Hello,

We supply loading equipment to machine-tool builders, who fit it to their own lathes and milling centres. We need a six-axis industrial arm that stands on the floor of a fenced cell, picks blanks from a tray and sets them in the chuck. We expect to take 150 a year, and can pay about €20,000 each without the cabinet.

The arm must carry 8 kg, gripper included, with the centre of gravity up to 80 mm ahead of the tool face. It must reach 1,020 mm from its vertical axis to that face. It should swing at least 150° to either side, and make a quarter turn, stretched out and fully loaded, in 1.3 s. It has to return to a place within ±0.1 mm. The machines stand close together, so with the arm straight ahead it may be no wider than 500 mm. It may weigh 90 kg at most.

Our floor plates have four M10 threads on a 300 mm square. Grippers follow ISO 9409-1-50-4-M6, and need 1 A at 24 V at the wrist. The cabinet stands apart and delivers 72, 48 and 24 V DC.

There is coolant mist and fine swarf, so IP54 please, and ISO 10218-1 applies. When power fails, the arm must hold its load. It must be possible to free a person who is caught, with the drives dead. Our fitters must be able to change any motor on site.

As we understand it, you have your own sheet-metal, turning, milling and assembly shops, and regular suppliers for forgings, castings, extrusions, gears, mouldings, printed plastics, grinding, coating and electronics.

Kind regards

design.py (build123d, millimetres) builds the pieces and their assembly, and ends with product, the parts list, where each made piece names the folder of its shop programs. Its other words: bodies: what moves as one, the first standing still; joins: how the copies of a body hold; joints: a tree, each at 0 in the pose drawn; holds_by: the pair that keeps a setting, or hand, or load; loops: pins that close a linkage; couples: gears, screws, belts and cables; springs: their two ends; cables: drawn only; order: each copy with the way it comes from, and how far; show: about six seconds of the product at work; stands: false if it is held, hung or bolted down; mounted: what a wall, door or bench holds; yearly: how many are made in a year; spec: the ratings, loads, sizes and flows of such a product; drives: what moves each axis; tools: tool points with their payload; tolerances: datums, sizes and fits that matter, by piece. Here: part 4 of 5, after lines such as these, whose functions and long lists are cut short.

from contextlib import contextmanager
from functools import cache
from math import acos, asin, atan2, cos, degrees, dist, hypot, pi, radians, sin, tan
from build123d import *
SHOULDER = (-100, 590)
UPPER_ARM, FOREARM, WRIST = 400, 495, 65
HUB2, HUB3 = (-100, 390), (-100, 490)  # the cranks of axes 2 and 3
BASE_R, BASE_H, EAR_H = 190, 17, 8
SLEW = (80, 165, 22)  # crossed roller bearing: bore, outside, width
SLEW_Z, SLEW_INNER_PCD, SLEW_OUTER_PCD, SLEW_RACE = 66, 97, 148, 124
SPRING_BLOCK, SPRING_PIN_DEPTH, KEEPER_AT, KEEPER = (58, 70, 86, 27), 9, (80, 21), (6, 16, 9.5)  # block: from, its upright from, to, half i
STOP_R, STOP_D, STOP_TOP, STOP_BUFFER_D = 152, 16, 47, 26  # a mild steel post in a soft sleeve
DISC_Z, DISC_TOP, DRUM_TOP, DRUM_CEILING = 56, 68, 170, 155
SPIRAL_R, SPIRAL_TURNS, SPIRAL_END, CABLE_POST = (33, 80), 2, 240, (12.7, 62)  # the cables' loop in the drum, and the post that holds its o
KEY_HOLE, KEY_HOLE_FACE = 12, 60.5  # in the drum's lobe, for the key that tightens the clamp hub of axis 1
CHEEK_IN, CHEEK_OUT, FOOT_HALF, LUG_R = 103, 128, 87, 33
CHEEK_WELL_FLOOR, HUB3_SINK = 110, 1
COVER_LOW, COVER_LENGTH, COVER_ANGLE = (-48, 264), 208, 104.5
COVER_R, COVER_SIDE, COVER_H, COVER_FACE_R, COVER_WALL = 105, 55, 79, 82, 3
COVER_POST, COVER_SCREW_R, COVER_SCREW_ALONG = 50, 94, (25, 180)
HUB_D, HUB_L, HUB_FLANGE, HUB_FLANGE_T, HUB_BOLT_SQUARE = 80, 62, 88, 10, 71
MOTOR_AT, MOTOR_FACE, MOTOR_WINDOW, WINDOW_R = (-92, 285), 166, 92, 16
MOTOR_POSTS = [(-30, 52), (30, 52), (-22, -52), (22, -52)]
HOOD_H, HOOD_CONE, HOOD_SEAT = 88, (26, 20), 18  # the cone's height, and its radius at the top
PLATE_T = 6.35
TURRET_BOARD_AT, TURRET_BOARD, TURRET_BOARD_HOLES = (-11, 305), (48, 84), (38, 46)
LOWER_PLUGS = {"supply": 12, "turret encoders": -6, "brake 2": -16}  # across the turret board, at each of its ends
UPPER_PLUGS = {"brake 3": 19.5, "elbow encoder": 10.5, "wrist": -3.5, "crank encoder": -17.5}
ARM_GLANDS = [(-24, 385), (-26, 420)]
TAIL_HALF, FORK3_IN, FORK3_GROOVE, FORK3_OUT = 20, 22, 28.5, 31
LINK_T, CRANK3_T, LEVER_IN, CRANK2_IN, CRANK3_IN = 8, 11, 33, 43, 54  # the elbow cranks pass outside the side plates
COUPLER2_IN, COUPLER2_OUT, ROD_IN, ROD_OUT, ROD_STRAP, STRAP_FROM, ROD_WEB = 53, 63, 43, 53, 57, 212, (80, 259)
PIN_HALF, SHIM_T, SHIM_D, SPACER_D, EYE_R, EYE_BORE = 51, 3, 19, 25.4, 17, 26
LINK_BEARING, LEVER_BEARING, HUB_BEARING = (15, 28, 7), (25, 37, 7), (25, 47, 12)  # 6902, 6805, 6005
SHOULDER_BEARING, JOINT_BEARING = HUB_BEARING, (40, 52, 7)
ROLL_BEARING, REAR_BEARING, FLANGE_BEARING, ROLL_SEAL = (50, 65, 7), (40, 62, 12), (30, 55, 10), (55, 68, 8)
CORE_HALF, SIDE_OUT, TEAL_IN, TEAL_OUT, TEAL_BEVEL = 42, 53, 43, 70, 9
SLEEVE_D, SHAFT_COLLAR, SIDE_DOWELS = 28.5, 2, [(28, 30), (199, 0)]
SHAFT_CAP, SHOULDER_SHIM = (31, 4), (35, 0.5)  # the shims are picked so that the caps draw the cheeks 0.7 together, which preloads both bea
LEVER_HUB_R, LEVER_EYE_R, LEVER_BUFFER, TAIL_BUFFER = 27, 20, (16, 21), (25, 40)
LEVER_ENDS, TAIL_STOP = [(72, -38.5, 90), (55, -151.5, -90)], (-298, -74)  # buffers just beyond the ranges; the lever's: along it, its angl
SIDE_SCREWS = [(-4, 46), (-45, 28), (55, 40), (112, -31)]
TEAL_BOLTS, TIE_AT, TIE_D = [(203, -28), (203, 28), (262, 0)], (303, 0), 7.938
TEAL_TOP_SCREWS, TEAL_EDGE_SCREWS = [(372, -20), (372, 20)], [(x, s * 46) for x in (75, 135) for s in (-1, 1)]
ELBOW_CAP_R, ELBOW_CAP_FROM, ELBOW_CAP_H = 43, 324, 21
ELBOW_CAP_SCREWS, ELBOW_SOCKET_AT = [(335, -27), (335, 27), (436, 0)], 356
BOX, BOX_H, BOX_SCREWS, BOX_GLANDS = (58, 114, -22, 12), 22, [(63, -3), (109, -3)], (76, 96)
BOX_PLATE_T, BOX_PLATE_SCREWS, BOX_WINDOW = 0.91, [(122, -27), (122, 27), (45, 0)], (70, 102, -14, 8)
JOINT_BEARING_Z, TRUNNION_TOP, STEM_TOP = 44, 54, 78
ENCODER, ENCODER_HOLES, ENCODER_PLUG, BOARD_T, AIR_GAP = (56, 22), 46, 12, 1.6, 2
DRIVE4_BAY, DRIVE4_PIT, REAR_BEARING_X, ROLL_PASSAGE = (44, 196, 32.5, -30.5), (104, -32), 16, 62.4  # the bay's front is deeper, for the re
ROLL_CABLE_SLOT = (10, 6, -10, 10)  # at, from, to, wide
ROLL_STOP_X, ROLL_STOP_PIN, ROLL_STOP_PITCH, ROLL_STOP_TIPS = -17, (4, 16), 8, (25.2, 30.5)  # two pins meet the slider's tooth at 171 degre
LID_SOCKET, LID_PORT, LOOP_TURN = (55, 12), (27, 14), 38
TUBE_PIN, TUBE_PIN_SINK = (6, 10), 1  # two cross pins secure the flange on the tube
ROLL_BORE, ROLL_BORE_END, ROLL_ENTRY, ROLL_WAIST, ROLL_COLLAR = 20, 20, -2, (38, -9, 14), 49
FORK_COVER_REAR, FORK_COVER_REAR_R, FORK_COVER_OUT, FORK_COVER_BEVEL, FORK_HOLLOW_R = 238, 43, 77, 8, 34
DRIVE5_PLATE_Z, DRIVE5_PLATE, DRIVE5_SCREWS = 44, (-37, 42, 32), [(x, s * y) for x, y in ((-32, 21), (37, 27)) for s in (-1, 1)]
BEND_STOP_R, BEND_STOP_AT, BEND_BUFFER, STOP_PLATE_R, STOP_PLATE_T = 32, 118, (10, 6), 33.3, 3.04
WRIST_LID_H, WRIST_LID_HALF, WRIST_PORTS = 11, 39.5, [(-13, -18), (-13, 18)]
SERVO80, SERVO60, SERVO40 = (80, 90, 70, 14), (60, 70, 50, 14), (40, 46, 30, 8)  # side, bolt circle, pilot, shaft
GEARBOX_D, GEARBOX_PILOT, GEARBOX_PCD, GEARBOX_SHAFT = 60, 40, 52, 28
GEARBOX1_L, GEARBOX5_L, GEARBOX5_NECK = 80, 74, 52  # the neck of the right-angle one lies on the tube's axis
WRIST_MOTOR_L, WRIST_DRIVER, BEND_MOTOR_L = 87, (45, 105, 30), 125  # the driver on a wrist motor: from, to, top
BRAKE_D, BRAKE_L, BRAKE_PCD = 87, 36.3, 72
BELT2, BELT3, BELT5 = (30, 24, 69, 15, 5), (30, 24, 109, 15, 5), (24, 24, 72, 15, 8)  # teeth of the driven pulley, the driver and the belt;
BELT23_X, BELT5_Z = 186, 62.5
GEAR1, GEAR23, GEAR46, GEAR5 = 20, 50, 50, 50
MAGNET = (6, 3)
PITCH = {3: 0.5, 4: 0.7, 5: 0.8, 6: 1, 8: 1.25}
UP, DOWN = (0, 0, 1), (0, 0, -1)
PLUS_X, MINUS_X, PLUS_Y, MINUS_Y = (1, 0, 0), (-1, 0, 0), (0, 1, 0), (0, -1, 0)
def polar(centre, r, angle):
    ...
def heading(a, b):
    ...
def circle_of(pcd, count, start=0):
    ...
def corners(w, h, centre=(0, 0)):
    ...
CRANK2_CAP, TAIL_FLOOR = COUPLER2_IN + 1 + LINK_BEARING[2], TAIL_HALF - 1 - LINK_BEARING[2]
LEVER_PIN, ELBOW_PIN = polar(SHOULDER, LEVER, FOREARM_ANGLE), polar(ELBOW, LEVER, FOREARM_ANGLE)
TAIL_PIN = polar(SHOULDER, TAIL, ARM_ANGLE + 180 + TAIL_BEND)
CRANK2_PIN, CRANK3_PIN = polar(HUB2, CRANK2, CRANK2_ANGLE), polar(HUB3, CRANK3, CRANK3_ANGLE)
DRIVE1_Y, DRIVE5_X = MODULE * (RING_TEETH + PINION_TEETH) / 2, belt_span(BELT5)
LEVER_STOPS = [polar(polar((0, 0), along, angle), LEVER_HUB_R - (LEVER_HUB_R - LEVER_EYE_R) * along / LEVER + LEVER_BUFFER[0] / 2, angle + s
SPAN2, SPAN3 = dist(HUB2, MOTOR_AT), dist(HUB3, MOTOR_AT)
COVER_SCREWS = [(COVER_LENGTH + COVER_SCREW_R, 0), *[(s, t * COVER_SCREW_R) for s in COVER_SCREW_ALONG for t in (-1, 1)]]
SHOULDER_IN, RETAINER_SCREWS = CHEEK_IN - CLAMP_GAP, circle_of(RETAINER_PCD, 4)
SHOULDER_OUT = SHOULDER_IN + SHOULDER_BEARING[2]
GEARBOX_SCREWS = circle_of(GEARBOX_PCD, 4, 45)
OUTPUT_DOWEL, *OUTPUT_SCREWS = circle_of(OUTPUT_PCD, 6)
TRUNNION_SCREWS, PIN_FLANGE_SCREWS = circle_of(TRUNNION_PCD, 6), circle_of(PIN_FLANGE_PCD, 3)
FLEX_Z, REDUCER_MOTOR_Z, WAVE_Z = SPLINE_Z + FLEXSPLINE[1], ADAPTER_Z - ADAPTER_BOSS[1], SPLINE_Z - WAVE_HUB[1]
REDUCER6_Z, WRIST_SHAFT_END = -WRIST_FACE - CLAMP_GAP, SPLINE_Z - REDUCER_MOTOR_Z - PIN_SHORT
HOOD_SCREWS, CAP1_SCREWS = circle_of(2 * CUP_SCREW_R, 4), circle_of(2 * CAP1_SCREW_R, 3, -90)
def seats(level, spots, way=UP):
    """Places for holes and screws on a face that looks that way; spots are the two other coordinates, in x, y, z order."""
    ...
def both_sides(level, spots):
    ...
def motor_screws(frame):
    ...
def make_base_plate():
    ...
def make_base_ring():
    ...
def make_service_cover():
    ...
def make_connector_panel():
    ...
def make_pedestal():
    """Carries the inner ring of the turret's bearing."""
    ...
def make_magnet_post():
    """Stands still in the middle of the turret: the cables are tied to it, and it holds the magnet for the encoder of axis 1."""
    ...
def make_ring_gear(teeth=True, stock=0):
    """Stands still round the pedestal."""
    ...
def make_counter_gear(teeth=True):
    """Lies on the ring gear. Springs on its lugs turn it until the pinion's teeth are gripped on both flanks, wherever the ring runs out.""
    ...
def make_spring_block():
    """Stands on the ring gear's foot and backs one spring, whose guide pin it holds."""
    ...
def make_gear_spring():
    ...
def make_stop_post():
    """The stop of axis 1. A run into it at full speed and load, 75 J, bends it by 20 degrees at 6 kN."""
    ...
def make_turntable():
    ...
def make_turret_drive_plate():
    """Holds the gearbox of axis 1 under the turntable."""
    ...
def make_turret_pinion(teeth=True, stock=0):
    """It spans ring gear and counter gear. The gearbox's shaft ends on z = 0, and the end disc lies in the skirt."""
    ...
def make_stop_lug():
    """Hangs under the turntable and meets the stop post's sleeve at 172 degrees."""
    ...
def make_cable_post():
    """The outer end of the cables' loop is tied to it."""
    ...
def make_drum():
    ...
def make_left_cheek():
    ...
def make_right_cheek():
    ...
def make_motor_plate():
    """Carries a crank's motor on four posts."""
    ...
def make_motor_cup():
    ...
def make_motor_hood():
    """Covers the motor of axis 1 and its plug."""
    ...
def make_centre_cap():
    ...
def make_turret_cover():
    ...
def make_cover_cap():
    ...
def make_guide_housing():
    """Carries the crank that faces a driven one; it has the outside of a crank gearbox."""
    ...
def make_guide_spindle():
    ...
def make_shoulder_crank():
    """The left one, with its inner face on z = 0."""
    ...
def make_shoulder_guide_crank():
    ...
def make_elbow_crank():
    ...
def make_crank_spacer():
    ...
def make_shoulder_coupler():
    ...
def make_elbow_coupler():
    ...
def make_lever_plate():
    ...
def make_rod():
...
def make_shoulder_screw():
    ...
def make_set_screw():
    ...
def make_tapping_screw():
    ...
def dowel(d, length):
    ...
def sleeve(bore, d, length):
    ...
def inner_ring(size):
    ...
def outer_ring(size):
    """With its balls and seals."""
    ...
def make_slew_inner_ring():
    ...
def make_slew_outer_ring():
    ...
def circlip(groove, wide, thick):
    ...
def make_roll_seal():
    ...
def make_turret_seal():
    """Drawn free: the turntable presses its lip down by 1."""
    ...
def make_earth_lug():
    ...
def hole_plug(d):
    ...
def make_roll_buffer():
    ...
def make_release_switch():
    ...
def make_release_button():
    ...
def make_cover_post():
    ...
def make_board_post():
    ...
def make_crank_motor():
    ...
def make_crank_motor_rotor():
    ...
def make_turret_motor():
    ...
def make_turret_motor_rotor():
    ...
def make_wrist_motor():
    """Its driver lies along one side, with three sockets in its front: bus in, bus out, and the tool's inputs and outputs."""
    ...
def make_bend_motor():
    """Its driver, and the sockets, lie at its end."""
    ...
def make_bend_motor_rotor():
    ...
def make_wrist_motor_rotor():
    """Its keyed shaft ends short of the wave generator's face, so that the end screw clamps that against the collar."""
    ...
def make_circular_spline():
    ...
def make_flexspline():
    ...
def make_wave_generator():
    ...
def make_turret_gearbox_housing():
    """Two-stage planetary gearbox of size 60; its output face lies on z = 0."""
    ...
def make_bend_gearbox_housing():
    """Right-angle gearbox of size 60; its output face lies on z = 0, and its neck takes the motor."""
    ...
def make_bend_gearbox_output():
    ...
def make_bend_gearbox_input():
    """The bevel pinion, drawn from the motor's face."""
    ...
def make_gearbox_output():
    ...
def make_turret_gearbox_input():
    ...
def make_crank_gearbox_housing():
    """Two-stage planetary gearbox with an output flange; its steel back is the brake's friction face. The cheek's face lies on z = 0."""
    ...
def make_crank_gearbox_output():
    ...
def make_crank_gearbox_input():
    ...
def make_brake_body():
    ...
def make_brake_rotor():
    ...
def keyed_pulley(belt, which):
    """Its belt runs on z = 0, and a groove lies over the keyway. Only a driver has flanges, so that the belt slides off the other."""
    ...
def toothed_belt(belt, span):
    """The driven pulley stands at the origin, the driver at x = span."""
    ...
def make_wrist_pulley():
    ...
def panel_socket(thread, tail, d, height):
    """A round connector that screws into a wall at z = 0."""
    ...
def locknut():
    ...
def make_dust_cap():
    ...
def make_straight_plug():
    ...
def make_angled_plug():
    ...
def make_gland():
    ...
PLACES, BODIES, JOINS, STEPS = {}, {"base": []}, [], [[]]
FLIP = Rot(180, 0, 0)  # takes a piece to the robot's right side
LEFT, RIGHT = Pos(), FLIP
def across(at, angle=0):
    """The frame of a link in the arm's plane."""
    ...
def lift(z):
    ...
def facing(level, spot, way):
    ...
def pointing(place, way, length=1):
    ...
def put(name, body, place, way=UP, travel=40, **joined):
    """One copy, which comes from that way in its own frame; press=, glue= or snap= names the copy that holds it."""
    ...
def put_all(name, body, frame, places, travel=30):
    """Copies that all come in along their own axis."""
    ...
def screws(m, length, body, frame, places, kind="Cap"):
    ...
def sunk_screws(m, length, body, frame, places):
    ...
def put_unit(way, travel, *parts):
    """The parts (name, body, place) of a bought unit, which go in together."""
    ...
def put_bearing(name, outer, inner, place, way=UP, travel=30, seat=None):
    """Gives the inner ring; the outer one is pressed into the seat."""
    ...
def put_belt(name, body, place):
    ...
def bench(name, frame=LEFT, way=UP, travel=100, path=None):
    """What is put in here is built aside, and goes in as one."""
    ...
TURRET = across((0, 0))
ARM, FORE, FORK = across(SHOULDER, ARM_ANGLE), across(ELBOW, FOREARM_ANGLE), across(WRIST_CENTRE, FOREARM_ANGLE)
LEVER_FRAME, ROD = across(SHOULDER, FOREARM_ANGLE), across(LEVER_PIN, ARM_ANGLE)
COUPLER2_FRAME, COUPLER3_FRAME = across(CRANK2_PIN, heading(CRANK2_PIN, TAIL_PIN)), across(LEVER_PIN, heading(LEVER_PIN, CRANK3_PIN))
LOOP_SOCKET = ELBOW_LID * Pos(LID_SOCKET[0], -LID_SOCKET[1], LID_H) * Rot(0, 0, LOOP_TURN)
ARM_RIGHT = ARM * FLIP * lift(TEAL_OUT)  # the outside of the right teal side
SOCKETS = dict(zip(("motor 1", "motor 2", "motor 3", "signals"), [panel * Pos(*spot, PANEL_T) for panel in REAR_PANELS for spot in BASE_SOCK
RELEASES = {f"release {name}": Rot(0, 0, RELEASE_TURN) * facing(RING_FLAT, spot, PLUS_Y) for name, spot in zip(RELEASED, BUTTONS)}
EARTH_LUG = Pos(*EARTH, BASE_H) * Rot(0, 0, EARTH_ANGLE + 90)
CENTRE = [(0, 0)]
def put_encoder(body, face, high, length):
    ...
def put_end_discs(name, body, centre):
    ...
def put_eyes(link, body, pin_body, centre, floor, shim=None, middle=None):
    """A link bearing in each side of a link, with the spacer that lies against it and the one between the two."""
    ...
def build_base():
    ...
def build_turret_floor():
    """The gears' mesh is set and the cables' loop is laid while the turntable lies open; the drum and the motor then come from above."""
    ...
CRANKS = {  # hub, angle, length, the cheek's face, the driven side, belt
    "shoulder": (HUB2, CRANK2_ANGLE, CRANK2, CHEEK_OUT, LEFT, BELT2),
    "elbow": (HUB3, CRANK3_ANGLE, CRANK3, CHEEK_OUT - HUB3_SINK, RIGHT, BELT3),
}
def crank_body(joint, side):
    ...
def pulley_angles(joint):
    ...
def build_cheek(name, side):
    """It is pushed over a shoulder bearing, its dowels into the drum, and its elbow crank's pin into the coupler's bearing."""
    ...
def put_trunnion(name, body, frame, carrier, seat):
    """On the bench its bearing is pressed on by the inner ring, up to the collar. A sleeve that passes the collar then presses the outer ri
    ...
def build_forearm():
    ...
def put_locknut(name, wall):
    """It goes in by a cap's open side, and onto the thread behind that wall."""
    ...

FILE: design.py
def build_arm():
    lever_pin, elbow_pin = across(LEVER_PIN), across(ELBOW_PIN)
    with bench("arm", TURRET, DOWN, 260):
        core = put("Arm core", "upper arm", ARM)
        put_eyes(core, "upper arm", 2 * ["shoulder coupler"], across(TAIL_PIN), TAIL_FLOOR, TAIL_HALF - 1, "Tail spacer")
        put("Tail buffer", "upper arm", ARM * Pos(*TAIL_STOP, -TAIL_HALF), travel=50, glue=core)
        for place in both_sides(TAIL_HALF, LEVER_STOPS):
            put("Lever buffer", "upper arm", ARM * place, glue=core)
        put("Shoulder shaft", "upper arm", ARM, travel=170, press=core)
        for k, side in enumerate((LEFT, RIGHT), 1):
            with bench(f"lever plate {k}", ARM * side):
                put_bearing("Lever bearing", "lever", "upper arm", LEVER_FRAME * side * lift(LEVER_IN), DOWN, seat=put("Lever plate", "lever", LEVER_FRAME * side * lift(LEVER_IN)))
        plates = []
        for name, side in (("Left side plate", LEFT), ("Right side plate", RIGHT)):
            for spot in SIDE_DOWELS:
                put("Dowel 6x14", "upper arm", ARM * Pos(*spot) * side * lift(CORE_HALF - 7), press=core)
            plates.append(put(name, "upper arm", ARM, UP if side is LEFT else DOWN, 90))
        sunk_screws(6, 20, "upper arm", ARM, both_sides(SIDE_OUT, SIDE_SCREWS))
        put("Tie bar", "upper arm", ARM * Pos(*TIE_AT), PLUS_Y, 70)
        build_forearm()
        for name, side, plate in zip(("Trunnion", "Encoder trunnion"), (LEFT, RIGHT), plates):
            put_trunnion(name, "forearm", FORE * side, "upper arm", plate)
            screws(4, 20, "forearm", FORE * side, seats(TRUNNION_TOP, TRUNNION_SCREWS))
        with bench("elbow coupler", COUPLER3_FRAME, PLUS_X, 60):
            coupler = put("Elbow coupler", "elbow coupler", COUPLER3_FRAME)
            put_eyes(coupler, "elbow coupler", [crank_body("elbow", side) for side in (LEFT, RIGHT)], across(CRANK3_PIN), FORK3_IN + 1)
            put_eyes(coupler, "elbow coupler", 2 * ["lever"], lever_pin, FORK3_IN + 1, LEVER_IN - SHIM_T, "Coupler spacer")
        with bench("rod", ROD, MINUS_Y, 70):
            rod = put("Rod", "rod", ROD)
            put_eyes(rod, "rod", 2 * ["lever"], lever_pin, ROD_IN + 1, ROD_IN + 1 - SHIM_T)
            put_eyes(rod, "rod", 2 * ["forearm"], elbow_pin, ROD_IN + 1, ROD_IN + 1 - SHIM_T)
        for body, centre in (("lever", lever_pin), ("forearm", elbow_pin)):
            put("Link pin", body, centre, travel=115)
            put_end_discs("Rod cap", body, centre)
        put("Left arm side", "upper arm", ARM)
        put("Right arm side", "upper arm", ARM, DOWN)
        screws(6, 30, "upper arm", ARM, both_sides(TEAL_OUT - 9, TEAL_BOLTS))
        screws(4, 20, "upper arm", ARM, both_sides(TEAL_OUT - 7, TEAL_TOP_SCREWS))
        screws(4, 30, "upper arm", ARM, both_sides(TEAL_OUT - 7, [TIE_AT]))
        screws(4, 16, "upper arm", ARM, both_sides(TEAL_OUT - 11, TEAL_EDGE_SCREWS))
        put("Junction plate", "upper arm", ARM_RIGHT * lift(-BOX_PLATE_T))
        screws(3, 6, "upper arm", ARM_RIGHT, seats(0, [(x, -y) for x, y in BOX_PLATE_SCREWS]), "Button")
        put_all("Shoulder sleeve", "upper arm", ARM, (LEFT, RIGHT), 90)
        for side in (LEFT, RIGHT):
            seat = across(SHOULDER) * side * lift(SHOULDER_IN)
            put("Retainer", "turret", seat * FLIP, DOWN)
            put("Shoulder shim", "upper arm", seat * lift(-SHOULDER_SHIM[1]))
            put_bearing("Shoulder bearing", "turret", "upper arm", seat)
        put_all("Shaft cap", "upper arm", ARM, both_sides(SHOULDER_OUT, CENTRE))
        sunk_screws(5, 16, "upper arm", ARM, both_sides(SHOULDER_OUT + SHAFT_CAP[1], CENTRE))
        put_encoder("upper arm", ARM_RIGHT * Pos(UPPER_ARM, 0) * Rot(0, 0, -90), STEM_TOP + AIR_GAP - TEAL_OUT, 16)
        socket, glands = ARM_RIGHT * facing(ELBOW_CAP_R + 1, (ELBOW_SOCKET_AT, 9), PLUS_Y), seats(-BOX[2], [(x, BOX_H / 2) for x in BOX_GLANDS], PLUS_Y)
        with bench("elbow cap", ARM_RIGHT, travel=40):
            put("Elbow cap", "upper arm", ARM_RIGHT)
            put("Straight plug", "upper arm", socket, press=put("Elbow socket", "upper arm", socket))
            put_locknut("Socket locknut", socket * lift(-6))
        screws(3, 16, "upper arm", ARM_RIGHT, seats(12, ELBOW_CAP_SCREWS))
        with bench("junction box", ARM_RIGHT, travel=40):
            put("Junction box", "upper arm", ARM_RIGHT)
            put_all("Cable gland", "upper arm", ARM_RIGHT, glands)
            for gland in glands:
                put_locknut("Gland locknut", ARM_RIGHT * gland * lift(-3))
        screws(3, 20, "upper arm", ARM_RIGHT, seats(15, [(x, -y) for x, y in BOX_SCREWS]))


def build_shoulder_coupler():
    with bench("shoulder coupler", Pos(), MINUS_Y, 260):
        coupler = put("Shoulder coupler", "shoulder coupler", COUPLER2_FRAME)
        put_eyes(coupler, "shoulder coupler", [crank_body("shoulder", side) for side in (LEFT, RIGHT)], COUPLER2_FRAME, COUPLER2_IN + 1, CRANK2_IN + LINK_T)
    for side in (LEFT, RIGHT):
        body, eye = crank_body("shoulder", side), COUPLER2_FRAME * side
        put("Shoulder crank pin", body, eye, DOWN, 25)
        put("Rod cap", body, eye * lift(CRANK2_CAP), travel=15)
        sunk_screws(5, 16, body, eye, seats(CRANK2_CAP + SHIM_T, CENTRE))
    put("Link pin", "shoulder coupler", across(TAIL_PIN), travel=190)
    put_end_discs("End disc", "shoulder coupler", across(TAIL_PIN))


def build_crank_drive(joint, cheek):
    """Brake, motor and belt on the side that drives this joint."""
    hub, _, _, face, side, belt = CRANKS[joint]
    out = 1 if side is LEFT else -1
    driven, driver = (across(at, angle) * side for at, angle in zip((hub, MOTOR_AT), pulley_angles(joint)))
    brake, motor = across(hub) * side * lift(face + HUB_FLANGE_T), across(MOTOR_AT) * side * lift(MOTOR_FACE) * Rot(0, 0, 90)
    plate, sun = across(MOTOR_AT) * lift(MOTOR_FACE if side is LEFT else -MOTOR_FACE - PLATE_T), f"Crank gearbox input-{2 - (side is LEFT)}"
    posts = lambda x: seats(out * x, [(MOTOR_AT[0] + y, MOTOR_AT[1] + z) for y, z in MOTOR_POSTS], (0, 0, out))
    put("Hole plug", "turret", across(TAIL_PIN) * side * lift(CHEEK_IN) * FLIP, travel=15, press=cheek)
    put_unit(UP, 80, ("Brake", "turret", brake), ("Brake rotor", f"{joint} input", driven * lift(face + HUB_FLANGE_T)))
    screws(4, 45, "turret", brake, seats(BRAKE_L, circle_of(BRAKE_PCD, 3, 90)))
    put("Crank pulley", f"{joint} input", driven * lift(BELT23_X), press=sun)
    put_all("Motor spacer", "turret", TURRET, posts(CHEEK_OUT))
    with bench(f"{joint} motor", TURRET * side, travel=130):
        put("Motor plate", "turret", plate)
        rotor = put_unit(DOWN, 50, ("Crank motor", "turret", motor), ("Crank motor rotor", f"{joint} rotor", driver * lift(MOTOR_FACE)))[1]
        screws(5, 14, "turret", motor, seats(-8, motor_screws(SERVO80), DOWN))
        put("Motor pulley", f"{joint} rotor", driver * lift(BELT23_X), press=rotor)
    screws(5, 55, "turret", TURRET, posts(MOTOR_FACE + PLATE_T))
    put_belt(f"{joint.title()} belt", "turret", across(hub, heading(hub, MOTOR_AT)) * lift(out * BELT23_X))


def build_covers():
    put_all("Cable gland", "turret", TURRET, seats(-CHEEK_IN, ARM_GLANDS), 12)
    board = across(TURRET_BOARD_AT) * FLIP * lift(CHEEK_WELL_FLOOR)
    put_all("Board post", "turret", board, seats(0, corners(*TURRET_BOARD_HOLES)))
    put("Turret board", "turret", board * lift(10))
    screws(3, 6, "turret", board, seats(10 + BOARD_T, corners(*TURRET_BOARD_HOLES)))
    for side in (LEFT, RIGHT):
        frame = across(COVER_LOW, COVER_ANGLE) * side * lift(CHEEK_OUT)
        put_all("Cover post", "turret", frame, seats(0, COVER_SCREWS))
        cover = put("Turret cover", "turret", frame, travel=90)
        screws(4, 10, "turret", frame, seats(COVER_POST + COVER_WALL, COVER_SCREWS))
    put("Cover cap", "turret", frame * Pos(COVER_LENGTH, 0, COVER_H), glue=cover)

def build_robot():
    build_base()
    build_turret_floor()
    put("Centre cap", "turret", lift(DRUM_TOP))
    screws(3, 16, "turret", lift(DRUM_TOP), seats(10, CAP1_SCREWS))
    put("Motor hood", "turret", Pos(0, DRIVE1_Y, DRUM_TOP), travel=90)
    screws(4, 25, "turret", Pos(0, DRIVE1_Y, DRUM_TOP), seats(HOOD_SEAT, HOOD_SCREWS))
    build_cheek("Left cheek", LEFT)
    build_arm()
    build_cheek("Right cheek", RIGHT)
    sunk_screws(4, 35, "turret", across(SHOULDER), both_sides(CHEEK_OUT, RETAINER_SCREWS))
    build_shoulder_coupler()
    build_crank_drive("shoulder", "Left cheek-1")
    build_crank_drive("elbow", "Right cheek-1")
    build_covers()


build_robot()


# ================================================================ cables
def via(body, frame, *points):
    """Points (x, y, z, direction) of a cable, in a frame on that body."""
    return [[body, [round(c, 2) for c in (frame * Pos(*p[:3])).position], pointing(frame, Vector(p[3]).normalized())] for p in points]


def on_turret(*points):
    return via("turret", Pos(), *points)


def cable(d, *runs):
    return {"d": d, "finish": "black rubber", "through": [point for run in runs for point in run]}


def riser(name, x, start, z):
    """From its socket along the channel, up the magnet post, and in a flat spiral out to the cable post; it is tied to both posts.

    The four spirals are laced into one upright band, which closes to 2.5 turns and opens to 1.5 as axis 1 runs through its range.
    """
    socket, (inner, outer), sweep = SOCKETS[name], SPIRAL_R, 360 * SPIRAL_TURNS
    radius = lambda angle: inner + (outer - inner) * max(0, (angle - SPIRAL_END) / sweep) ** 1.6
    on_spiral = lambda angle: (*polar((0, 0), radius(angle), angle), z)
    turns = [(*on_spiral(a), Vector(on_spiral(a + 1)) - Vector(on_spiral(a - 1))) for a in range(SPIRAL_END + sweep, start + 100, -60)][::-1]
    foot = Vector(socket.position.X, socket.position.Y) * 0.76
    return (via("base", socket, (0, 0, -10, DOWN)) + via("base", Pos(), (foot.X, foot.Y, 12, Vector(x, 100) - foot), (x, 84, 8.5, MINUS_Y), (x, 44, 8.5, MINUS_Y), (x, 19, 33.5, UP), (*polar((0, 0), 17, start), z - 28, UP), *turns[:-6])
            + on_turret(*turns[-6:]))


def release_lead(k, place):
    """From a button, between the stop lug's and the pinion's paths, to the signal socket: 24 V out, and the switched core back."""
    angle = heading((0, 0), tuple(place.position)[:2]) - 4
    run = [(*polar((0, 0), 141.5, a), 21 + 2.6 * k, (*polar((0, 0), 1, a - 90), 0)) for a in range(round(angle), 119, -12)]
    return cable(2.5, via("base", place, (0, 0, -23, DOWN)), via("base", Pos(), *run), via("base", SOCKETS["signals"], (-6.5, 4 - 2.6 * k, -10, UP)))


def window(s, y, z=145, x=117):
    """Out of the drum and up into the well of the left (s = 1) or right cheek."""
    return [(s * 76, y, z, (s, 0, 0)), (s * 93, y, z, (s, 0, 0)), (s * x, y, z + x - 93, UP)]


def plug(name):
    """Where a cable meets the turret board."""
    (y, z), end = TURRET_BOARD_AT, 1 if name in UPPER_PLUGS else -1
    return (-CHEEK_WELL_FLOOR - 14.5, y + (UPPER_PLUGS | LOWER_PLUGS)[name], z + end * TURRET_BOARD[1] / 2, UP)


def backwards(points):
    return [(*p[:3], tuple(-c for c in p[3])) for p in reversed(points)]


def to_crank_motor(s, y):
    return [*window(s, y), (s * 141, -8, 250, UP), (s * 141, MOTOR_AT[0] + 52, MOTOR_AT[1], MINUS_Y)]


def arm_cable(name, gland, entry, loop, inside):
    """From the turret board out of the right cheek, in a free loop to the junction box, and on inside the teal side."""
    y, z = gland
    return cable(5, on_turret(plug(name), (-126, y, z - 16, UP), (-110, y, z, PLUS_X), (-86, y, z, PLUS_X), (-70, y + 17, z, PLUS_Y), *loop),
                 via("upper arm", ARM_RIGHT, (entry, 39, 11, MINUS_Y), (entry, 16, 11, MINUS_Y), *inside))


def loose_turns(x, pitch, r, start, quarters):
    """Round the roll shaft's waist; they close up or open out as axis 4 turns."""
    return [(x - pitch * k / 4, *polar((0, 0), r, start + 90 * k), (-pitch / (2 * pi * r), *polar((0, 0), 1, start + 90 + 90 * k))) for k in range(quarters + 1)]


def driver(face, z, way=MINUS_X):
    """A socket of a wrist motor's driver, along the forearm; face is that of its reducer."""
    return (face - REDUCER_MOTOR_Z + WRIST_DRIVER[0], WRIST_DRIVER[2] - 5, z, way)


def from_motor5(y):
    """From the end of motor 5, back along its side, and into the right fork cover."""
    return [(MOTOR5_END, y, -2, PLUS_X), (MOTOR5_END + 12, y, -14, DOWN), (MOTOR5_END, y, -26, MINUS_X), (244, y, -26, MINUS_X), (226, y, -45, DOWN), (206, y, -64, MINUS_X)]


ROLL_TURNS, MOTOR5_END = loose_turns(ROLL_CABLE_SLOT[0], 4.2, 24.5, 90, 10), DRIVE5_X + GEARBOX5_NECK + BEND_MOTOR_L
SERVICE_LOOP = [(MOTOR5_END + 58, 2, -11, (-1, 0.6, -0.5)), *loose_turns(MOTOR5_END + 45, 8, 14, 0, 8), (MOTOR5_END + 17, 2, 13, (-1, -0.7, 0))]  # it lets the fork come 170 off the tube, to reach the plugs

# Where a cable winds in a joint it is a bundle of single flexible cores in braided sleeving; sleeving and ties are left out
CABLES = [
    cable(3, via("base", SOCKETS["motor 1"], (6, 0, -10, DOWN)), via("base", Pos(), (84, 133, 24, (0.6, -0.8, -0.3))), via("base", EARTH_LUG, (10, 0, 2.2, MINUS_X))) | {"finish": "green plastic"},  # earth
    *[release_lead(k, place) for k, place in enumerate(RELEASES.values())],
    cable(2.5, via("base", SOCKETS["signals"], (5, 5, -10, DOWN)), via("base", Pos(), *[(*polar((0, 0), 158, a), 20, (*polar((0, 0), 1, a - 90), 0)) for a in (106, 90, 74)]),
          via("base", SOCKETS["motor 1"], (-5, 5, -10, UP))),  # the release of brake 1 joins its motor's cable
    cable(8, riser("motor 1", 13, 0, 96), on_turret((25, -107, 98, (1, -0.1, 0.15)), (72, -66, 133, PLUS_Y), (72, 36, 134, PLUS_Y), (26, DRIVE1_Y - 36, 138, MINUS_X), (0, DRIVE1_Y - 36, 164, UP), (0, DRIVE1_Y - 36, DISC_Z + GEARBOX1_L + 60, UP))),
    cable(8, riser("motor 2", 4.4, 60, 105), on_turret((16, -99, 110, (1, -0.1, 0.35)), (50, -62, 143, PLUS_Y), *to_crank_motor(1, -22))),
    cable(8, riser("motor 3", -4.4, 120, 114), on_turret((8, -91, 120, (1, -0.1, 0.4)), (38, -58, 141, PLUS_Y), (6, -27.5, 145, MINUS_X), *to_crank_motor(-1, -27.5))),
    cable(7, riser("signals", -13, 180, 123), on_turret((0, -82, 128, (1, 0, 0.3)), (28, -48, 133, PLUS_Y), (0, -19, 137, MINUS_X), *window(-1, -19), (-124.5, -2, 240, UP), plug("supply"))),  # and supplies
    cable(3, on_turret(*backwards([*window(-1, -34, 148, 114), plug("brake 2")]), *window(1, -34, 148, 114), (134, 8, 260, UP), (150, -20, 365, (0, -0.4, 1)), (160, HUB2[0] + BRAKE_D / 2, HUB2[1], MINUS_Y))),  # brake 2
    cable(3, on_turret(plug("brake 3"), (-145, -18, 455, UP), (-155, HUB3[0] + BRAKE_D / 2, HUB3[1], MINUS_Y))),  # brake 3
    cable(3, on_turret(plug("crank encoder"), (-138, -42, 378, (-0.4, -0.4, 1)), (-149, -50, 402, UP), (-150, -70, 420, MINUS_Y), (-144, HUB2[0] + 12, HUB2[1] + 11, DOWN))),  # encoder of crank 2
    cable(3, on_turret(*backwards([*window(-1, -34, 144, 119), plug("turret encoders")]), (-22, 10, 142, (0.6, 1, 0)), (-4, 29, 160, UP), (-4, 29, 167, UP), (-12, 11, 176, MINUS_Y))),  # encoder of axis 1
    cable(3, on_turret((12, 11, 176, PLUS_Y), (4, 29, 167, DOWN), (4, 29, 160, DOWN), (22, 10, 142, (0.6, -1, 0)), *window(1, -30, 144, 119), (120, 14, 260, UP), (134, -30, 430, UP), (149, -68, 464, MINUS_Y),
                       (141, HUB3[0] + 12, HUB3[1] - 11, UP))),  # on to the encoder of crank 3
    arm_cable("wrist", ARM_GLANDS[0], BOX_GLANDS[1], [(-80, 137, 515, UP), (-80, 88, 634, (0, -1, 0.75))],
              [(96, 2, -3, DOWN), (114, 10, -12, PLUS_X), (250, 16, -12, PLUS_X), (322, 13, -12, PLUS_X), (346, 8, -3, (1, 0.3, 1)), (ELBOW_SOCKET_AT, 26, 9, PLUS_Y), (ELBOW_SOCKET_AT, 35, 9, PLUS_Y)]),  # wrist supply and bus
    arm_cable("elbow encoder", ARM_GLANDS[1], BOX_GLANDS[0], [(-80, 98, 530, UP), (-80, 70, 629, (0, -1, 0.75))],
              [(77, 1, -3, DOWN), (95, -8, -14, PLUS_X), (250, -16, -12, PLUS_X), (326, -12, -12, PLUS_X), (352, -11, 1, (1, 0, 1)), (378, -12, 13, PLUS_X), (UPPER_ARM - 11, -12, 13, PLUS_X)]),  # elbow encoder
    cable(5, via("upper arm", ARM_RIGHT, (ELBOW_SOCKET_AT, ELBOW_CAP_R + 47, 9, PLUS_Y)), via("upper arm", Pos(), (-80, 240, 990, UP)),
          via("forearm", Pos(), (-45, 90, 1102, (0.4, -1, 0))), via("forearm", LOOP_SOCKET, (28, 0, 30, MINUS_X))),  # free loop over the elbow
    cable(4, via("forearm", FORE, (LID_SOCKET[0], 45, LID_SOCKET[1], MINUS_Y), (LID_SOCKET[0] + 12, 34, LID_SOCKET[1], PLUS_X), (84, 34, LID_SOCKET[1], PLUS_X), driver(DRIVE4_BAY[0], 12, PLUS_X))),  # motor 4
    cable(3, via("forearm", FORE, driver(DRIVE4_BAY[0], 0), (90, 35, 0, MINUS_X), (62, 36, 2, (-1, 0, 0.2)), (38, 36, 10, (-1, 0, 0.36)), (LID_PORT[0], 47, LID_PORT[1], PLUS_Y))),  # elbow port
    cable(4, via("forearm", FORE, driver(DRIVE4_BAY[0], -12), (90, 35, -12, MINUS_X), (54, 44, -14, MINUS_X), (25, 45, -14, MINUS_X), (ROLL_CABLE_SLOT[0], 40, 0, (0, -0.7, 0.7)), *ROLL_TURNS[:8]),
          via("tube", FORE, *ROLL_TURNS[8:], (ROLL_ENTRY - 0.5, 18, -17, (-0.05, 0.4, 1)), (ROLL_ENTRY - 1, 15, 0, (-0.2, -0.8, 0.5)), (ROLL_ENTRY - 17, 0, 4, MINUS_X), (-50, 0, 0, MINUS_X)),
          via("tube", FORK, *SERVICE_LOOP, (MOTOR5_END, 0, 10, MINUS_X))),  # through the roll shaft to motor 5
    cable(3, via("tube", FORK, *from_motor5(6), (58, 5, -66, MINUS_X)), via("tube", FORK * FLIP * lift(FORK_COVER_OUT), (41, -2, -1, UP), (26, -21, 6, MINUS_X), (12, -11, 6, PLUS_Y))),  # encoder of axis 5
    cable(4, via("tube", FORK, *from_motor5(-3), (90, -22, -62, MINUS_X), (0, -28, -62, MINUS_X), (-28, 0, -62, PLUS_Y)),  # a loose turn round the trunnion, and through it to motor 6
          via("wrist", FORK, (8, 27, -62, PLUS_X), (26, 13, -62.5, MINUS_Y), (12, 0, -63, MINUS_X), (0, 0, -51, UP), (1, 0, -42, (0.15, 0, 1)), (12, 4, -27.5, (1, 0.7, 0.3)), (31, 23, -24, (1, 0.4, 0.4)),
              driver(-REDUCER6_Z, -12, PLUS_X))),
    *[cable(3, via("wrist", FORK, driver(-REDUCER6_Z, 6 + z / 4), (26, 38, 3 + z / 3, (-1, 0.2, 0)), (x + 12, 40, z * 0.9, MINUS_X), (x + 1, 49, z, (-0.3, 1, 0)))) for x, z in WRIST_PORTS],  # tool sockets
]


def copies(name, piece):
    return [place * piece for place in PLACES[name]]


if __name__ == "__main__":
    assembly = Compound(children=[
        *copies("Base plate", make_base_plate()),  # Base plate
        *copies("Pedestal", make_pedestal()),  # Pedestal
        *copies("Magnet post", make_magnet_post()),  # Magnet post
        *copies("Magnet", dowel(*MAGNET)),  # Magnet
        *copies("Ring gear", make_ring_gear()),  # Ring gear
        *copies("Spring block", make_spring_block()),  # Spring block
        *copies("Gear spring", make_gear_spring()),  # Gear spring
        *copies("Counter gear", make_counter_gear()),  # Counter gear
        *copies("Shoulder screw", make_shoulder_screw()),  # Shoulder screw
        *copies("Stop post", make_stop_post()),  # Stop post
        *copies("Stop buffer", sleeve(STOP_D - 0.2, STOP_BUFFER_D, STOP_TOP - BASE_H)),  # Stop buffer
        *copies("Earth lug", make_earth_lug()),  # Earth lug
        *copies("Base ring", make_base_ring()),  # Base ring
        *copies("Turret seal", make_turret_seal()),  # Turret seal
        *copies("Service cover", make_service_cover()),  # Service cover
        *copies("Connector panel", make_connector_panel()),  # Connector panel
        *copies("Motor socket", panel_socket(20, 10, 24, 20)),  # Motor socket
        *copies("Signal socket", panel_socket(20, 10, 24, 20)),  # Signal socket
        *copies("Release switch", make_release_switch()),  # Release switch
        *copies("Release button", make_release_button()),  # Release button
        *copies("Turntable", make_turntable()),  # Turntable
        *copies("Stop lug", make_stop_lug()),  # Stop lug
        *copies("Cable post", make_cable_post()),  # Cable post
        *copies("Turret bearing outer ring", make_slew_outer_ring()),  # Turret bearing outer ring
        *copies("Turret bearing inner ring", make_slew_inner_ring()),  # Turret bearing inner ring
        *copies("Turret drive plate", make_turret_drive_plate()),  # Turret drive plate
        *copies("Turret gearbox housing", make_turret_gearbox_housing()),  # Turret gearbox housing
        *copies("Turret gearbox output", make_gearbox_output()),  # Turret gearbox output
        *copies("Turret gearbox input", make_turret_gearbox_input()),  # Turret gearbox input
        *copies("Turret pinion", make_turret_pinion()),  # Turret pinion
        *copies("Turret motor", make_turret_motor()),  # Turret motor
        *copies("Turret motor rotor", make_turret_motor_rotor()),  # Turret motor rotor
        *copies("Drum", make_drum()),  # Drum
        *copies("Key hole plug", hole_plug(KEY_HOLE)),  # Key hole plug
        *copies("Board spacer 3", sleeve(3.2, 6, 3)),  # Board spacer 3
        *copies("Encoder board", make_encoder_board()),  # Encoder board
        *copies("Centre cap", make_centre_cap()),  # Centre cap
        *copies("Motor hood", make_motor_hood()),  # Motor hood
        *copies("Left cheek", make_left_cheek()),  # Left cheek
        *copies("Shoulder bearing outer ring", outer_ring(SHOULDER_BEARING)),  # Shoulder bearing outer ring
        *copies("Shoulder bearing inner ring", inner_ring(SHOULDER_BEARING)),  # Shoulder bearing inner ring
        *copies("Crank gearbox housing", make_crank_gearbox_housing()),  # Crank gearbox housing
        *copies("Crank gearbox output", make_crank_gearbox_output()),  # Crank gearbox output
        *copies("Crank gearbox input", make_crank_gearbox_input()),  # Crank gearbox input
        *copies("Crank spacer", make_crank_spacer()),  # Crank spacer
        *copies("Shoulder crank", make_shoulder_crank()),  # Shoulder crank
        *copies("Shoulder guide crank", make_shoulder_guide_crank()),  # Shoulder guide crank
        *copies("Guide housing", make_guide_housing()),  # Guide housing
        *copies("Hub bearing outer ring", outer_ring(HUB_BEARING)),  # Hub bearing outer ring
        *copies("Hub bearing inner ring", inner_ring(HUB_BEARING)),  # Hub bearing inner ring
        *copies("Guide spindle", make_guide_spindle()),  # Guide spindle
        *copies("Lever bearing outer ring", outer_ring(LEVER_BEARING)),  # Lever bearing outer ring
        *copies("Lever bearing inner ring", inner_ring(LEVER_BEARING)),  # Lever bearing inner ring
        *copies("Circlip 25", circlip(23.9, 3, 1.2)),  # Circlip 25
        *copies("Elbow crank", make_elbow_crank()),  # Elbow crank
        *copies("Elbow crank pin", make_elbow_crank_pin()),  # Elbow crank pin
        *copies("Motor cup", make_motor_cup()),  # Motor cup
        *copies("Arm core", make_arm_core()),  # Arm core
        *copies("Link bearing outer ring", outer_ring(LINK_BEARING)),  # Link bearing outer ring
        *copies("Link bearing inner ring", inner_ring(LINK_BEARING)),  # Link bearing inner ring
        *copies("Pin spacer", make_pin_spacer()),  # Pin spacer
        *copies("Tail spacer", make_tail_spacer()),  # Tail spacer
        *copies("Coupler spacer", make_coupler_spacer()),  # Coupler spacer
        *copies("Tail buffer", dowel(*TAIL_BUFFER)),  # Tail buffer
        *copies("Lever buffer", dowel(*LEVER_BUFFER)),  # Lever buffer
        *copies("Shoulder shaft", make_shoulder_shaft()),  # Shoulder shaft
        *copies("Lever plate", make_lever_plate()),  # Lever plate
        *copies("Left side plate", make_left_side_plate()),  # Left side plate
        *copies("Joint bearing outer ring", outer_ring(JOINT_BEARING)),  # Joint bearing outer ring
        *copies("Joint bearing inner ring", inner_ring(JOINT_BEARING)),  # Joint bearing inner ring
        *copies("Right side plate", make_right_side_plate()),  # Right side plate
        *copies("Tie bar", make_tie_bar()),  # Tie bar
        *copies("Elbow housing", make_elbow_housing()),  # Elbow housing
        *copies("Flexspline", make_flexspline()),  # Flexspline
        *copies("Clamp ring", make_clamp_ring()),  # Clamp ring
        *copies("Reducer seat", make_reducer_seat()),  # Reducer seat
        *copies("Circular spline", make_circular_spline()),  # Circular spline
        *copies("Motor adapter", make_motor_adapter()),  # Motor adapter
        *copies("Wrist motor", make_wrist_motor()),  # Wrist motor
        *copies("Wrist motor rotor", make_wrist_motor_rotor()),  # Wrist motor rotor
        *copies("Wave generator", make_wave_generator()),  # Wave generator
        *copies("End washer", sleeve(3.2, 12, 1)),  # End washer
        *copies("Roll buffer", make_roll_buffer()),  # Roll buffer
        *copies("Stop slider", make_stop_slider()),  # Stop slider
        *copies("Roll shaft", make_roll_shaft()),  # Roll shaft
        *copies("Front plate", make_front_plate()),  # Front plate
        *copies("Roll seal", make_roll_seal()),  # Roll seal
        *copies("Roll bearing outer ring", outer_ring(ROLL_BEARING)),  # Roll bearing outer ring
        *copies("Roll bearing inner ring", inner_ring(ROLL_BEARING)),  # Roll bearing inner ring
        *copies("Circlip 50", circlip(47, 5.1, 2)),  # Circlip 50
        *copies("Rear bearing outer ring", outer_ring(REAR_BEARING)),  # Rear bearing outer ring
        *copies("Rear bearing inner ring", inner_ring(REAR_BEARING)),  # Rear bearing inner ring
        *copies("Tube", make_tube()),  # Tube
        *copies("Tube flange", make_tube_flange()),  # Tube flange
        *copies("Fork", make_fork()),  # Fork
        *copies("Wrist nose", make_wrist_nose()),  # Wrist nose
        *copies("Flange bearing outer ring", outer_ring(FLANGE_BEARING)),  # Flange bearing outer ring
        *copies("Flange bearing inner ring", inner_ring(FLANGE_BEARING)),  # Flange bearing inner ring
        *copies("Tool flange", make_tool_flange()),  # Tool flange
        *copies("Circlip 30", circlip(28.6, 3.5, 1.5)),  # Circlip 30
        *copies("End disc", make_end_disc()),  # End disc
        *copies("Wrist body", make_wrist_body()),  # Wrist body
        *copies("Wrist lid", make_wrist_lid()),  # Wrist lid
        *copies("Tool socket", panel_socket(8, 7, 11, 12)),  # Tool socket
        *copies("Dust cap", make_dust_cap()),  # Dust cap
        *copies("Trunnion", make_trunnion()),  # Trunnion
        *copies("Wrist pulley", make_wrist_pulley()),  # Wrist pulley
        *copies("Encoder trunnion", make_encoder_trunnion()),  # Encoder trunnion
        *copies("Bend stop plate", make_bend_stop_plate()),  # Bend stop plate
        *copies("Bend buffer", sleeve(5.9, *BEND_BUFFER)),  # Bend buffer
        *copies("Bend drive plate", make_bend_drive_plate()),  # Bend drive plate
        *copies("Bend gearbox housing", make_bend_gearbox_housing()),  # Bend gearbox housing
        *copies("Bend gearbox output", make_bend_gearbox_output()),  # Bend gearbox output
        *copies("Bend gearbox input", make_bend_gearbox_input()),  # Bend gearbox input
        *copies("Bend motor", make_bend_motor()),  # Bend motor
        *copies("Bend motor rotor", make_bend_motor_rotor()),  # Bend motor rotor
        *copies("Bend pinion", keyed_pulley(BELT5, 1)),  # Bend pinion
        *copies("Bend belt", toothed_belt(BELT5, DRIVE5_X)),  # Bend belt
        *copies("Left fork cover", make_left_fork_cover()),  # Left fork cover
        *copies("Right fork cover", make_right_fork_cover()),  # Right fork cover
        *copies("Wrist cap", make_wrist_cap()),  # Wrist cap
        *copies("Tapping screw", make_tapping_screw()),  # Tapping screw
        *copies("Elbow lid", make_elbow_lid()),  # Elbow lid
        *copies("Elbow socket", panel_socket(12, 9, 15, 10)),  # Elbow socket
        *copies("Angled plug", make_angled_plug()),  # Angled plug
        *copies("Elbow coupler", make_elbow_coupler()),  # Elbow coupler
        *copies("Rod", make_rod()),  # Rod
        *copies("Link pin", make_link_pin()),  # Link pin
        *copies("Rod cap", make_rod_cap()),  # Rod cap
        *copies("Left arm side", make_left_arm_side()),  # Left arm side
        *copies("Right arm side", make_right_arm_side()),  # Right arm side
        *copies("Shoulder sleeve", make_shoulder_sleeve()),  # Shoulder sleeve
        *copies("Retainer", make_retainer()),  # Retainer
        *copies("Shoulder shim", sleeve(SHOULDER_BEARING[0] + 0.1, *SHOULDER_SHIM)),  # Shoulder shim
        *copies("Shaft cap", make_shaft_cap()),  # Shaft cap
        *copies("Board spacer 10", sleeve(3.2, 6, 10)),  # Board spacer 10
        *copies("Elbow cap", make_elbow_cap()),  # Elbow cap
        *copies("Straight plug", make_straight_plug()),  # Straight plug
        *copies("Socket locknut", locknut()),  # Socket locknut
        *copies("Junction plate", make_junction_plate()),  # Junction plate
        *copies("Junction box", make_junction_box()),  # Junction box
        *copies("Cable gland", make_gland()),  # Cable gland
        *copies("Gland locknut", locknut()),  # Gland locknut
        *copies("Right cheek", make_right_cheek()),  # Right cheek
        *copies("Shoulder coupler", make_shoulder_coupler()),  # Shoulder coupler
        *copies("Shoulder crank pin", make_shoulder_crank_pin()),  # Shoulder crank pin
        *copies("Hole plug", hole_plug(22)),  # Hole plug
        *copies("Brake", make_brake_body()),  # Brake
        *copies("Brake rotor", make_brake_rotor()),  # Brake rotor
        *copies("Crank pulley", keyed_pulley(BELT2, 0)),  # Crank pulley
        *copies("Motor spacer", sleeve(5.3, 10, MOTOR_FACE - CHEEK_OUT)),  # Motor spacer
        *copies("Motor plate", make_motor_plate()),  # Motor plate
        *copies("Crank motor", make_crank_motor()),  # Crank motor
        *copies("Crank motor rotor", make_crank_motor_rotor()),  # Crank motor rotor
        *copies("Motor pulley", keyed_pulley(BELT2, 1)),  # Motor pulley
        *copies("Shoulder belt", toothed_belt(BELT2, SPAN2)),  # Shoulder belt
        *copies("Elbow belt", toothed_belt(BELT3, SPAN3)),  # Elbow belt
        *copies("Board post", make_board_post()),  # Board post
        *copies("Turret board", make_turret_board()),  # Turret board
        *copies("Cover post", make_cover_post()),  # Cover post
        *copies("Turret cover", make_turret_cover()),  # Turret cover
        *copies("Cover cap", make_cover_cap()),  # Cover cap
        *copies("Cap screw M3x6", cap_screw(3, 6)),  # Cap screw M3x6
        *copies("Cap screw M3x8", cap_screw(3, 8)),  # Cap screw M3x8
        *copies("Cap screw M3x10", cap_screw(3, 10)),  # Cap screw M3x10
        *copies("Cap screw M3x12", cap_screw(3, 12)),  # Cap screw M3x12
        *copies("Cap screw M3x16", cap_screw(3, 16)),  # Cap screw M3x16
        *copies("Cap screw M3x20", cap_screw(3, 20)),  # Cap screw M3x20
        *copies("Cap screw M4x8", cap_screw(4, 8)),  # Cap screw M4x8
        *copies("Cap screw M4x10", cap_screw(4, 10)),  # Cap screw M4x10
        *copies("Cap screw M4x12", cap_screw(4, 12)),  # Cap screw M4x12
        *copies("Cap screw M4x16", cap_screw(4, 16)),  # Cap screw M4x16
        *copies("Cap screw M4x20", cap_screw(4, 20)),  # Cap screw M4x20
        *copies("Cap screw M4x25", cap_screw(4, 25)),  # Cap screw M4x25
        *copies("Cap screw M4x30", cap_screw(4, 30)),  # Cap screw M4x30
        *copies("Cap screw M4x35", cap_screw(4, 35)),  # Cap screw M4x35
        *copies("Cap screw M4x40", cap_screw(4, 40)),  # Cap screw M4x40
        *copies("Cap screw M4x45", cap_screw(4, 45)),  # Cap screw M4x45
        *copies("Cap screw M5x12", cap_screw(5, 12)),  # Cap screw M5x12
        *copies("Cap screw M5x14", cap_screw(5, 14)),  # Cap screw M5x14
        *copies("Cap screw M5x20", cap_screw(5, 20)),  # Cap screw M5x20
        *copies("Cap screw M5x25", cap_screw(5, 25)),  # Cap screw M5x25
        *copies("Cap screw M5x55", cap_screw(5, 55)),  # Cap screw M5x55
        *copies("Cap screw M5x70", cap_screw(5, 70)),  # Cap screw M5x70
        *copies("Cap screw M6x18", cap_screw(6, 18)),  # Cap screw M6x18
        *copies("Cap screw M6x20", cap_screw(6, 20)),  # Cap screw M6x20
        *copies("Cap screw M6x30", cap_screw(6, 30)),  # Cap screw M6x30
        *copies("Cap screw M6x40", cap_screw(6, 40)),  # Cap screw M6x40
        *copies("Cap screw M6x70", cap_screw(6, 70)),  # Cap screw M6x70
        *copies("Countersunk screw M4x12", sunk_screw(4, 12)),  # Countersunk screw M4x12
        *copies("Countersunk screw M4x16", sunk_screw(4, 16)),  # Countersunk screw M4x16
        *copies("Countersunk screw M4x25", sunk_screw(4, 25)),  # Countersunk screw M4x25
        *copies("Countersunk screw M4x35", sunk_screw(4, 35)),  # Countersunk screw M4x35
        *copies("Countersunk screw M5x12", sunk_screw(5, 12)),  # Countersunk screw M5x12
        *copies("Countersunk screw M5x16", sunk_screw(5, 16)),  # Countersunk screw M5x16
        *copies("Countersunk screw M5x20", sunk_screw(5, 20)),  # Countersunk screw M5x20
        *copies("Countersunk screw M6x16", sunk_screw(6, 16)),  # Countersunk screw M6x16
        *copies("Countersunk screw M6x20", sunk_screw(6, 20)),  # Countersunk screw M6x20
        *copies("Countersunk screw M8x20", sunk_screw(8, 20)),  # Countersunk screw M8x20

        *copies("Countersunk screw M8x40", sunk_screw(8, 40)),  # Countersunk screw M8x40
        *copies("Button screw M3x6", make_button_screw()),  # Button screw M3x6
        *copies("Dowel 6x10", dowel(*TUBE_PIN)),  # Dowel 6x10
        *copies("Dowel 6x14", dowel(6, 14)),  # Dowel 6x14
        *copies("Dowel 6x28", dowel(6, 28)),  # Dowel 6x28
        *copies("Dowel 10x26", dowel(10, 26)),  # Dowel 10x26
        *copies("Stop pin", dowel(*ROLL_STOP_PIN)),  # Stop pin
        *copies("Set screw M6x10", make_set_screw()),  # Set screw M6x10
    ])


# ================================================================ the product
BLACK, TEAL = "#2c2c2e", "#22aeb8"
ANODISED = f"{BLACK} anodised aluminium"
AL6061, AL7075, STEEL = "aluminium 6061-T6", "aluminium 7075-T6", "steel C45"


def made(material, finish, *names):
    return {name: {"folder": name.lower().replace(" ", "_"), "material": material, "finish": finish} for name in names}


def bought(what, material, finish, grams, *threads, **more):
    return {"bought": what, "material": material, "finish": finish, "grams": grams, **({"threads": list(threads)} if threads else {}), **more}


def thread(d, start, end, spot=(0, 0), male=False, pitch=None):
    return {"male": male, "d": d, "pitch": pitch or PITCH[d], "from": [*spot, start], "to": [*spot, end]}


def bearing(name, what, *grams):
    rings = (f"{name} outer ring", f"{name} inner ring")
    return {ring: bought(what, "bearing steel 100Cr6", "ground steel", g) for ring, g in zip(rings, grams)} if grams else {ring: {"bought": what} for ring in rings}


def motor(name, what, case, rotor, *threads):
    return {name: bought(what, "steel and aluminium", "black paint", case), f"{name} rotor": bought(what, "steel", "ground steel", rotor, *threads)}


def gearbox(name, what, motor_holes, *grams):
    return {f"{name} housing": bought(what, "steel and aluminium", "blackened steel", grams[0], *[thread(4, 0, -8, spot) for spot in GEARBOX_SCREWS], *motor_holes),
            f"{name} output": bought(what, "steel", "ground steel", grams[1], thread(5, GEARBOX_SHAFT, GEARBOX_SHAFT - 13)), f"{name} input": bought(what, "steel", "ground steel", grams[2])}


def rear_threads(m, length, frame):
    return [thread(m, -length, 10 - length, spot) for spot in motor_screws(frame)]


def belt_piece(belt, grams):
    return bought(f"timing belt round-tooth {belt[4]} mm, high-torque, {belt[3]} wide, endless, {belt[2] * belt[4]} long, {belt[2]} teeth, carbon cords", "rubber", "black rubber", grams, flexible=True)


def pulley_piece(belt, which, how, grams):
    return bought(f"hubless timing pulley {belt[4]}M, {belt[which]} teeth, {belt[3]} mm belt, {'with' if which else 'without'} flanges, {how}", "aluminium 6061", "aluminium", grams)


def hinge(name, on, moves, frame, span=None, **more):
    """It turns about the frame's Z."""
    return {"name": name, "type": "hinge", "on": on, "moves": moves, "at": spot_on(frame), "axis": pointing(frame, UP), **({"range": span} if span else {}), **more}


def spinning(name, on, frame):
    return hinge(name, on, name, frame)


def pin(a, b, at):
    return {"between": [a, b], "at": [0, *at], "axis": PLUS_X}


def reducer(follows, drive, ratio, name, k=1):
    return {"follows": follows, "drive": drive, "ratio": ratio, "between": [f"{name} input-{k}", f"{name} output-{k}"], "unit": True}


def strain_wave(follows, drive, k):
    return {"follows": follows, "drive": drive, "ratio": -GEAR46, "between": [f"Wave generator-{k}", f"Flexspline-{k}"], "unit": True}


def spot_on(frame, z=0):
    return [round(c, 3) for c in (frame * lift(z)).position]


def drive(joint, name, k, rated, peak, speed, brake, **more):
    return {"joint": joint, "by": [f"{name}-{k}", f"{name} rotor-{k}"], "rated": rated, "peak": peak, "speed": speed, "brake": brake, **more}


CRANK_GEARBOX = f"precision planetary gearbox size 80 with output flange, {GEAR23}:1, backlash 1 arcmin, 130 N m, 200 N m at most, keyed input shaft 14"
ENCODED = "with battery-free multi-turn absolute encoder"
STRAIN_WAVE, RELEASE = f"strain wave reducer, cup component set 17, {GEAR46} to 1, 16 N m, keyed bore 8", "panel push button 12 mm, momentary, flush, 2 A"
NECK_THREADS = [thread(4, 0, 0) | {"from": [GEARBOX5_NECK, y, z - DRIVE5_PLATE_Z], "to": [GEARBOX5_NECK - 10, y, z - DRIVE5_PLATE_Z]} for y, z in motor_screws(SERVO40)]
BRAKE = "spring-applied holding brake size 06, 3 N m, 24 V, bore 14, 87 x 36.3"
SLEW_BEARING = "crossed roller ring RU124, 80 x 165 x 22, static 50.9 kN"
STANDARDS = {"Cap screw": "ISO4762", "Button screw": "ISO7380", "Countersunk screw": "ISO10642", "Set screw": "ISO4026", "Dowel": "ISO2338"}

product = {
    "name": "Six-axis arm with crank drives, 8 kg, 1,020 mm",
    "yearly": 150,
    "pieces": {
        **made(AL6061, ANODISED, "Base plate", "Base ring", "Service cover", "Connector panel", "Turntable", "Left cheek", "Right cheek", "Guide housing", "Crank spacer", "Arm core", "Left side plate",
               "Right side plate", "Shoulder sleeve", "Retainer", "Tie bar", "Elbow housing", "Front plate", "Tube", "Tube flange", "Elbow lid", "Fork", "Wrist body", "Wrist nose", "Wrist lid"),
        **made(AL6061, "aluminium", "Pedestal", "Magnet post", "Cable post", "Spring block", "Turret drive plate", "Motor plate", "Bend drive plate", "Motor adapter"),
        **made(AL6061, f"{TEAL} paint", "Left arm side", "Right arm side"),
        **made("aluminium 5052-H32", f"{TEAL} paint", "Junction plate"),
        **made(AL7075, ANODISED, "Shoulder crank", "Shoulder guide crank", "Shoulder coupler", "Elbow coupler", "Lever plate", "Rod", "Tool flange", "End disc", "Rod cap"),
        **made(AL7075, "aluminium", "Elbow crank", "Guide spindle", "Shaft cap", "Reducer seat", "Trunnion", "Encoder trunnion", "Pin spacer", "Tail spacer", "Coupler spacer"),
        **made(AL7075, "grey hard anodised aluminium", "Roll shaft"),
        **made("aluminium A356", f"{BLACK} paint", "Drum"),
        **made(STEEL, "blackened steel", "Shoulder shaft", "Link pin", "Shoulder crank pin", "Elbow crank pin"),
        **made("alloy steel 42CrMo4", "steel", "Ring gear", "Counter gear", "Turret pinion", "Stop slider"),
        **made("spring steel", "steel", "Gear spring"),
        **made("mild steel S235", "zinc steel", "Stop post", "Stop lug", "Bend stop plate", "Clamp ring"),
        **made("ABS", f"{TEAL} plastic", "Turret cover", "Left fork cover", "Right fork cover"),
        **made("PA12", f"{TEAL} paint", "Cover cap", "Elbow cap", "Junction box", "Wrist cap"),
        **made("PA12", f"{BLACK} paint", "Centre cap", "Motor hood"),
        **made("acetal (POM)", f"{BLACK} plastic", "Motor cup"),
        **made("FR4", "green plastic", "Encoder board", "Turret board"),
        **motor("Turret motor", f"brushless servo motor 60 square, 72 V, 400 W, 7 A, 1.27 N m to 3,000 rpm, 5,000 rpm at most, {ENCODED} and 24 V spring brake 1.3 N m", 1250, 350),
        **motor("Crank motor", f"brushless servo motor 80 square, 72 V, 750 W, 12 A, 2.39 N m to 3,000 rpm, {ENCODED}, keyed shaft 14", 1600, 600),
        **motor("Wrist motor", f"brushless servo motor 40 square, 48 V, 175 W, 0.4 N m to 4,200 rpm, 6,000 rpm at most, sealed and keyed shaft 8, with spring brake 0.45 N m, {ENCODED}, "
                "and a bus driver with two 24 V inputs and outputs and a brake release input", 740, 130, thread(3, WRIST_SHAFT_END, WRIST_SHAFT_END - 8)),
        **motor("Bend motor", f"brushless servo motor 40 square, 48 V, 140 W, 0.32 N m to 4,200 rpm, with spring brake 0.35 N m, {ENCODED}, "
                "and a bus driver with inputs for a second encoder and for brake release", 660, 110),
        **gearbox("Turret gearbox", f"two-stage precision planetary gearbox size 60, {GEAR1}:1, backlash 1 arcmin, 40 N m, keyed shaft 14 in taper roller bearings, 2.8 kN radial, for a 60 mm motor",
                  rear_threads(5, GEARBOX1_L, SERVO60), 1150, 150, 120),
        **gearbox("Bend gearbox", f"right-angle precision bevel and planetary gearbox size 60, {GEAR5}:1, backlash 3 arcmin, 25 N m, keyed shaft 14 in taper roller bearings, 1.5 kN radial, for a 40 mm motor",
                  NECK_THREADS, 1000, 230, 80),
        "Circular spline": bought(STRAIN_WAVE, "cast iron", "grey steel", 75),
        "Flexspline": bought(STRAIN_WAVE, "alloy steel", "bright steel", 30),
        "Wave generator": bought(STRAIN_WAVE, "bearing steel", "bright steel", 45),
        "Crank gearbox housing": bought(CRANK_GEARBOX, "steel", "blackened steel", 1300, *[thread(4, HUB_FLANGE_T, 0, spot) for spot in circle_of(BRAKE_PCD, 3, 90)]),
        "Crank gearbox output": bought(CRANK_GEARBOX, "steel", "ground steel", 800, *[thread(6, -HUB_L, 9.6 - HUB_L, spot) for spot in OUTPUT_SCREWS]),
        "Crank gearbox input": bought(CRANK_GEARBOX, "steel", "ground steel", 150),
        "Brake": bought(BRAKE, "mild steel S235", "zinc steel", 820),
        "Brake rotor": bought(BRAKE, "steel hub, aluminium disc with linings", "black linings", 80),
        "Crank pulley": pulley_piece(BELT2, 0, "bore 14 S7, keyway", 62),
        "Motor pulley": pulley_piece(BELT2, 1, "bore 14 S7, keyway", 42),
        "Wrist pulley": pulley_piece(BELT5, 0, "bore 18, six holes", 88),
        "Bend pinion": pulley_piece(BELT5, 1, "bore 14 S7, keyway", 115),
        "Shoulder belt": belt_piece(BELT2, 18),
        "Elbow belt": belt_piece(BELT3, 28),
        "Bend belt": belt_piece(BELT5, 48),
        "Turret bearing outer ring": bought(SLEW_BEARING, "bearing steel 100Cr6", "ground steel", 1479),
        "Turret bearing inner ring": bought(SLEW_BEARING, "bearing steel 100Cr6", "ground steel", 1121, *[thread(5, 0, SLEW[2], spot) for spot in circle_of(SLEW_INNER_PCD, 10, 90)]),
        **bearing("Shoulder bearing", "BEARING 6005"),
        **bearing("Joint bearing", "thin section bearing 40 x 52 x 7, radial, sealed, clearance C3, 3.4 kN", 19, 13),
        **bearing("Roll bearing", "thin section bearing 50 x 65 x 7, four-point, clearance C3, 6.1 kN", 30, 21),
        **bearing("Rear bearing", "deep groove ball bearing 6908, 40 x 62 x 12, sealed, clearance C3, static 9.9 kN", 66, 44),
        **bearing("Flange bearing", "crossed roller bearing 30 x 55 x 10, split outer ring, sealed, 8.36 kN", 71, 49),
        **bearing("Hub bearing", "BEARING 6005"),
        **bearing("Lever bearing", "BEARING 6805"),
        **bearing("Link bearing", "BEARING 6902"),
        "Circlip 25": bought("shaft circlip DIN 471 25 x 1.2, groove 23.9 x 1.3", "spring steel", "blackened spring steel", 1.8),
        "Circlip 30": bought("shaft circlip DIN 471 30 x 1.5, groove 28.6 x 1.6", "spring steel", "blackened spring steel", 3.3),
        "Shoulder shim": bought("shim ring DIN 988, 25 x 35 x 0.5, picked from 0.1 to 1", "steel DC01", "steel", 1.8),
        "End washer": bought("wide washer 3.2 x 12 x 1", "mild steel S235", "zinc steel", 0.8),
        "Shoulder screw": bought("shoulder screw 6 x 16, M5, ISO 7379, 12.9", "alloy steel 12.9", "blackened steel", 7.3, thread(5, -2.4, -KEEPER[2], male=True)),
        "Circlip 50": bought("retaining ring without lugs for a shaft of 50, 2 thick, for the DIN 471 groove 47 x 2.15", "spring steel", "blackened spring steel", 10),
        "Turret seal": bought("axial lip seal 332 x 340 x 6, NBR", "rubber NBR", "black rubber", 18),
        "Roll seal": bought("rotary shaft seal 55 x 68 x 8, type A, nbr", "rubber NBR", "black rubber", 20),
        "Stop buffer": bought("polyurethane buffer sleeve 26 x 30 for a pin of 16, 90 Shore A", "TPU", "black rubber", 12),
        "Bend buffer": bought("polyurethane buffer sleeve 10 x 6 for a pin of 6, 90 Shore A", "TPU", "black rubber", 0.4),
        "Tail buffer": bought("polyurethane buffer roll 25 x 40, 90 Shore A", "TPU", "black rubber", 23),
        "Lever buffer": bought("polyurethane buffer roll 16 x 21, 90 Shore A", "TPU", "black rubber", 5),
        "Roll buffer": bought("polyurethane buffer block 16 x 10 x 21, 90 Shore A", "TPU", "black rubber", 4),
        "Stop pin": bought("hardened dowel pin ISO 8734, 4 x 16", "bearing steel 100Cr6", "ground steel", 1.6),
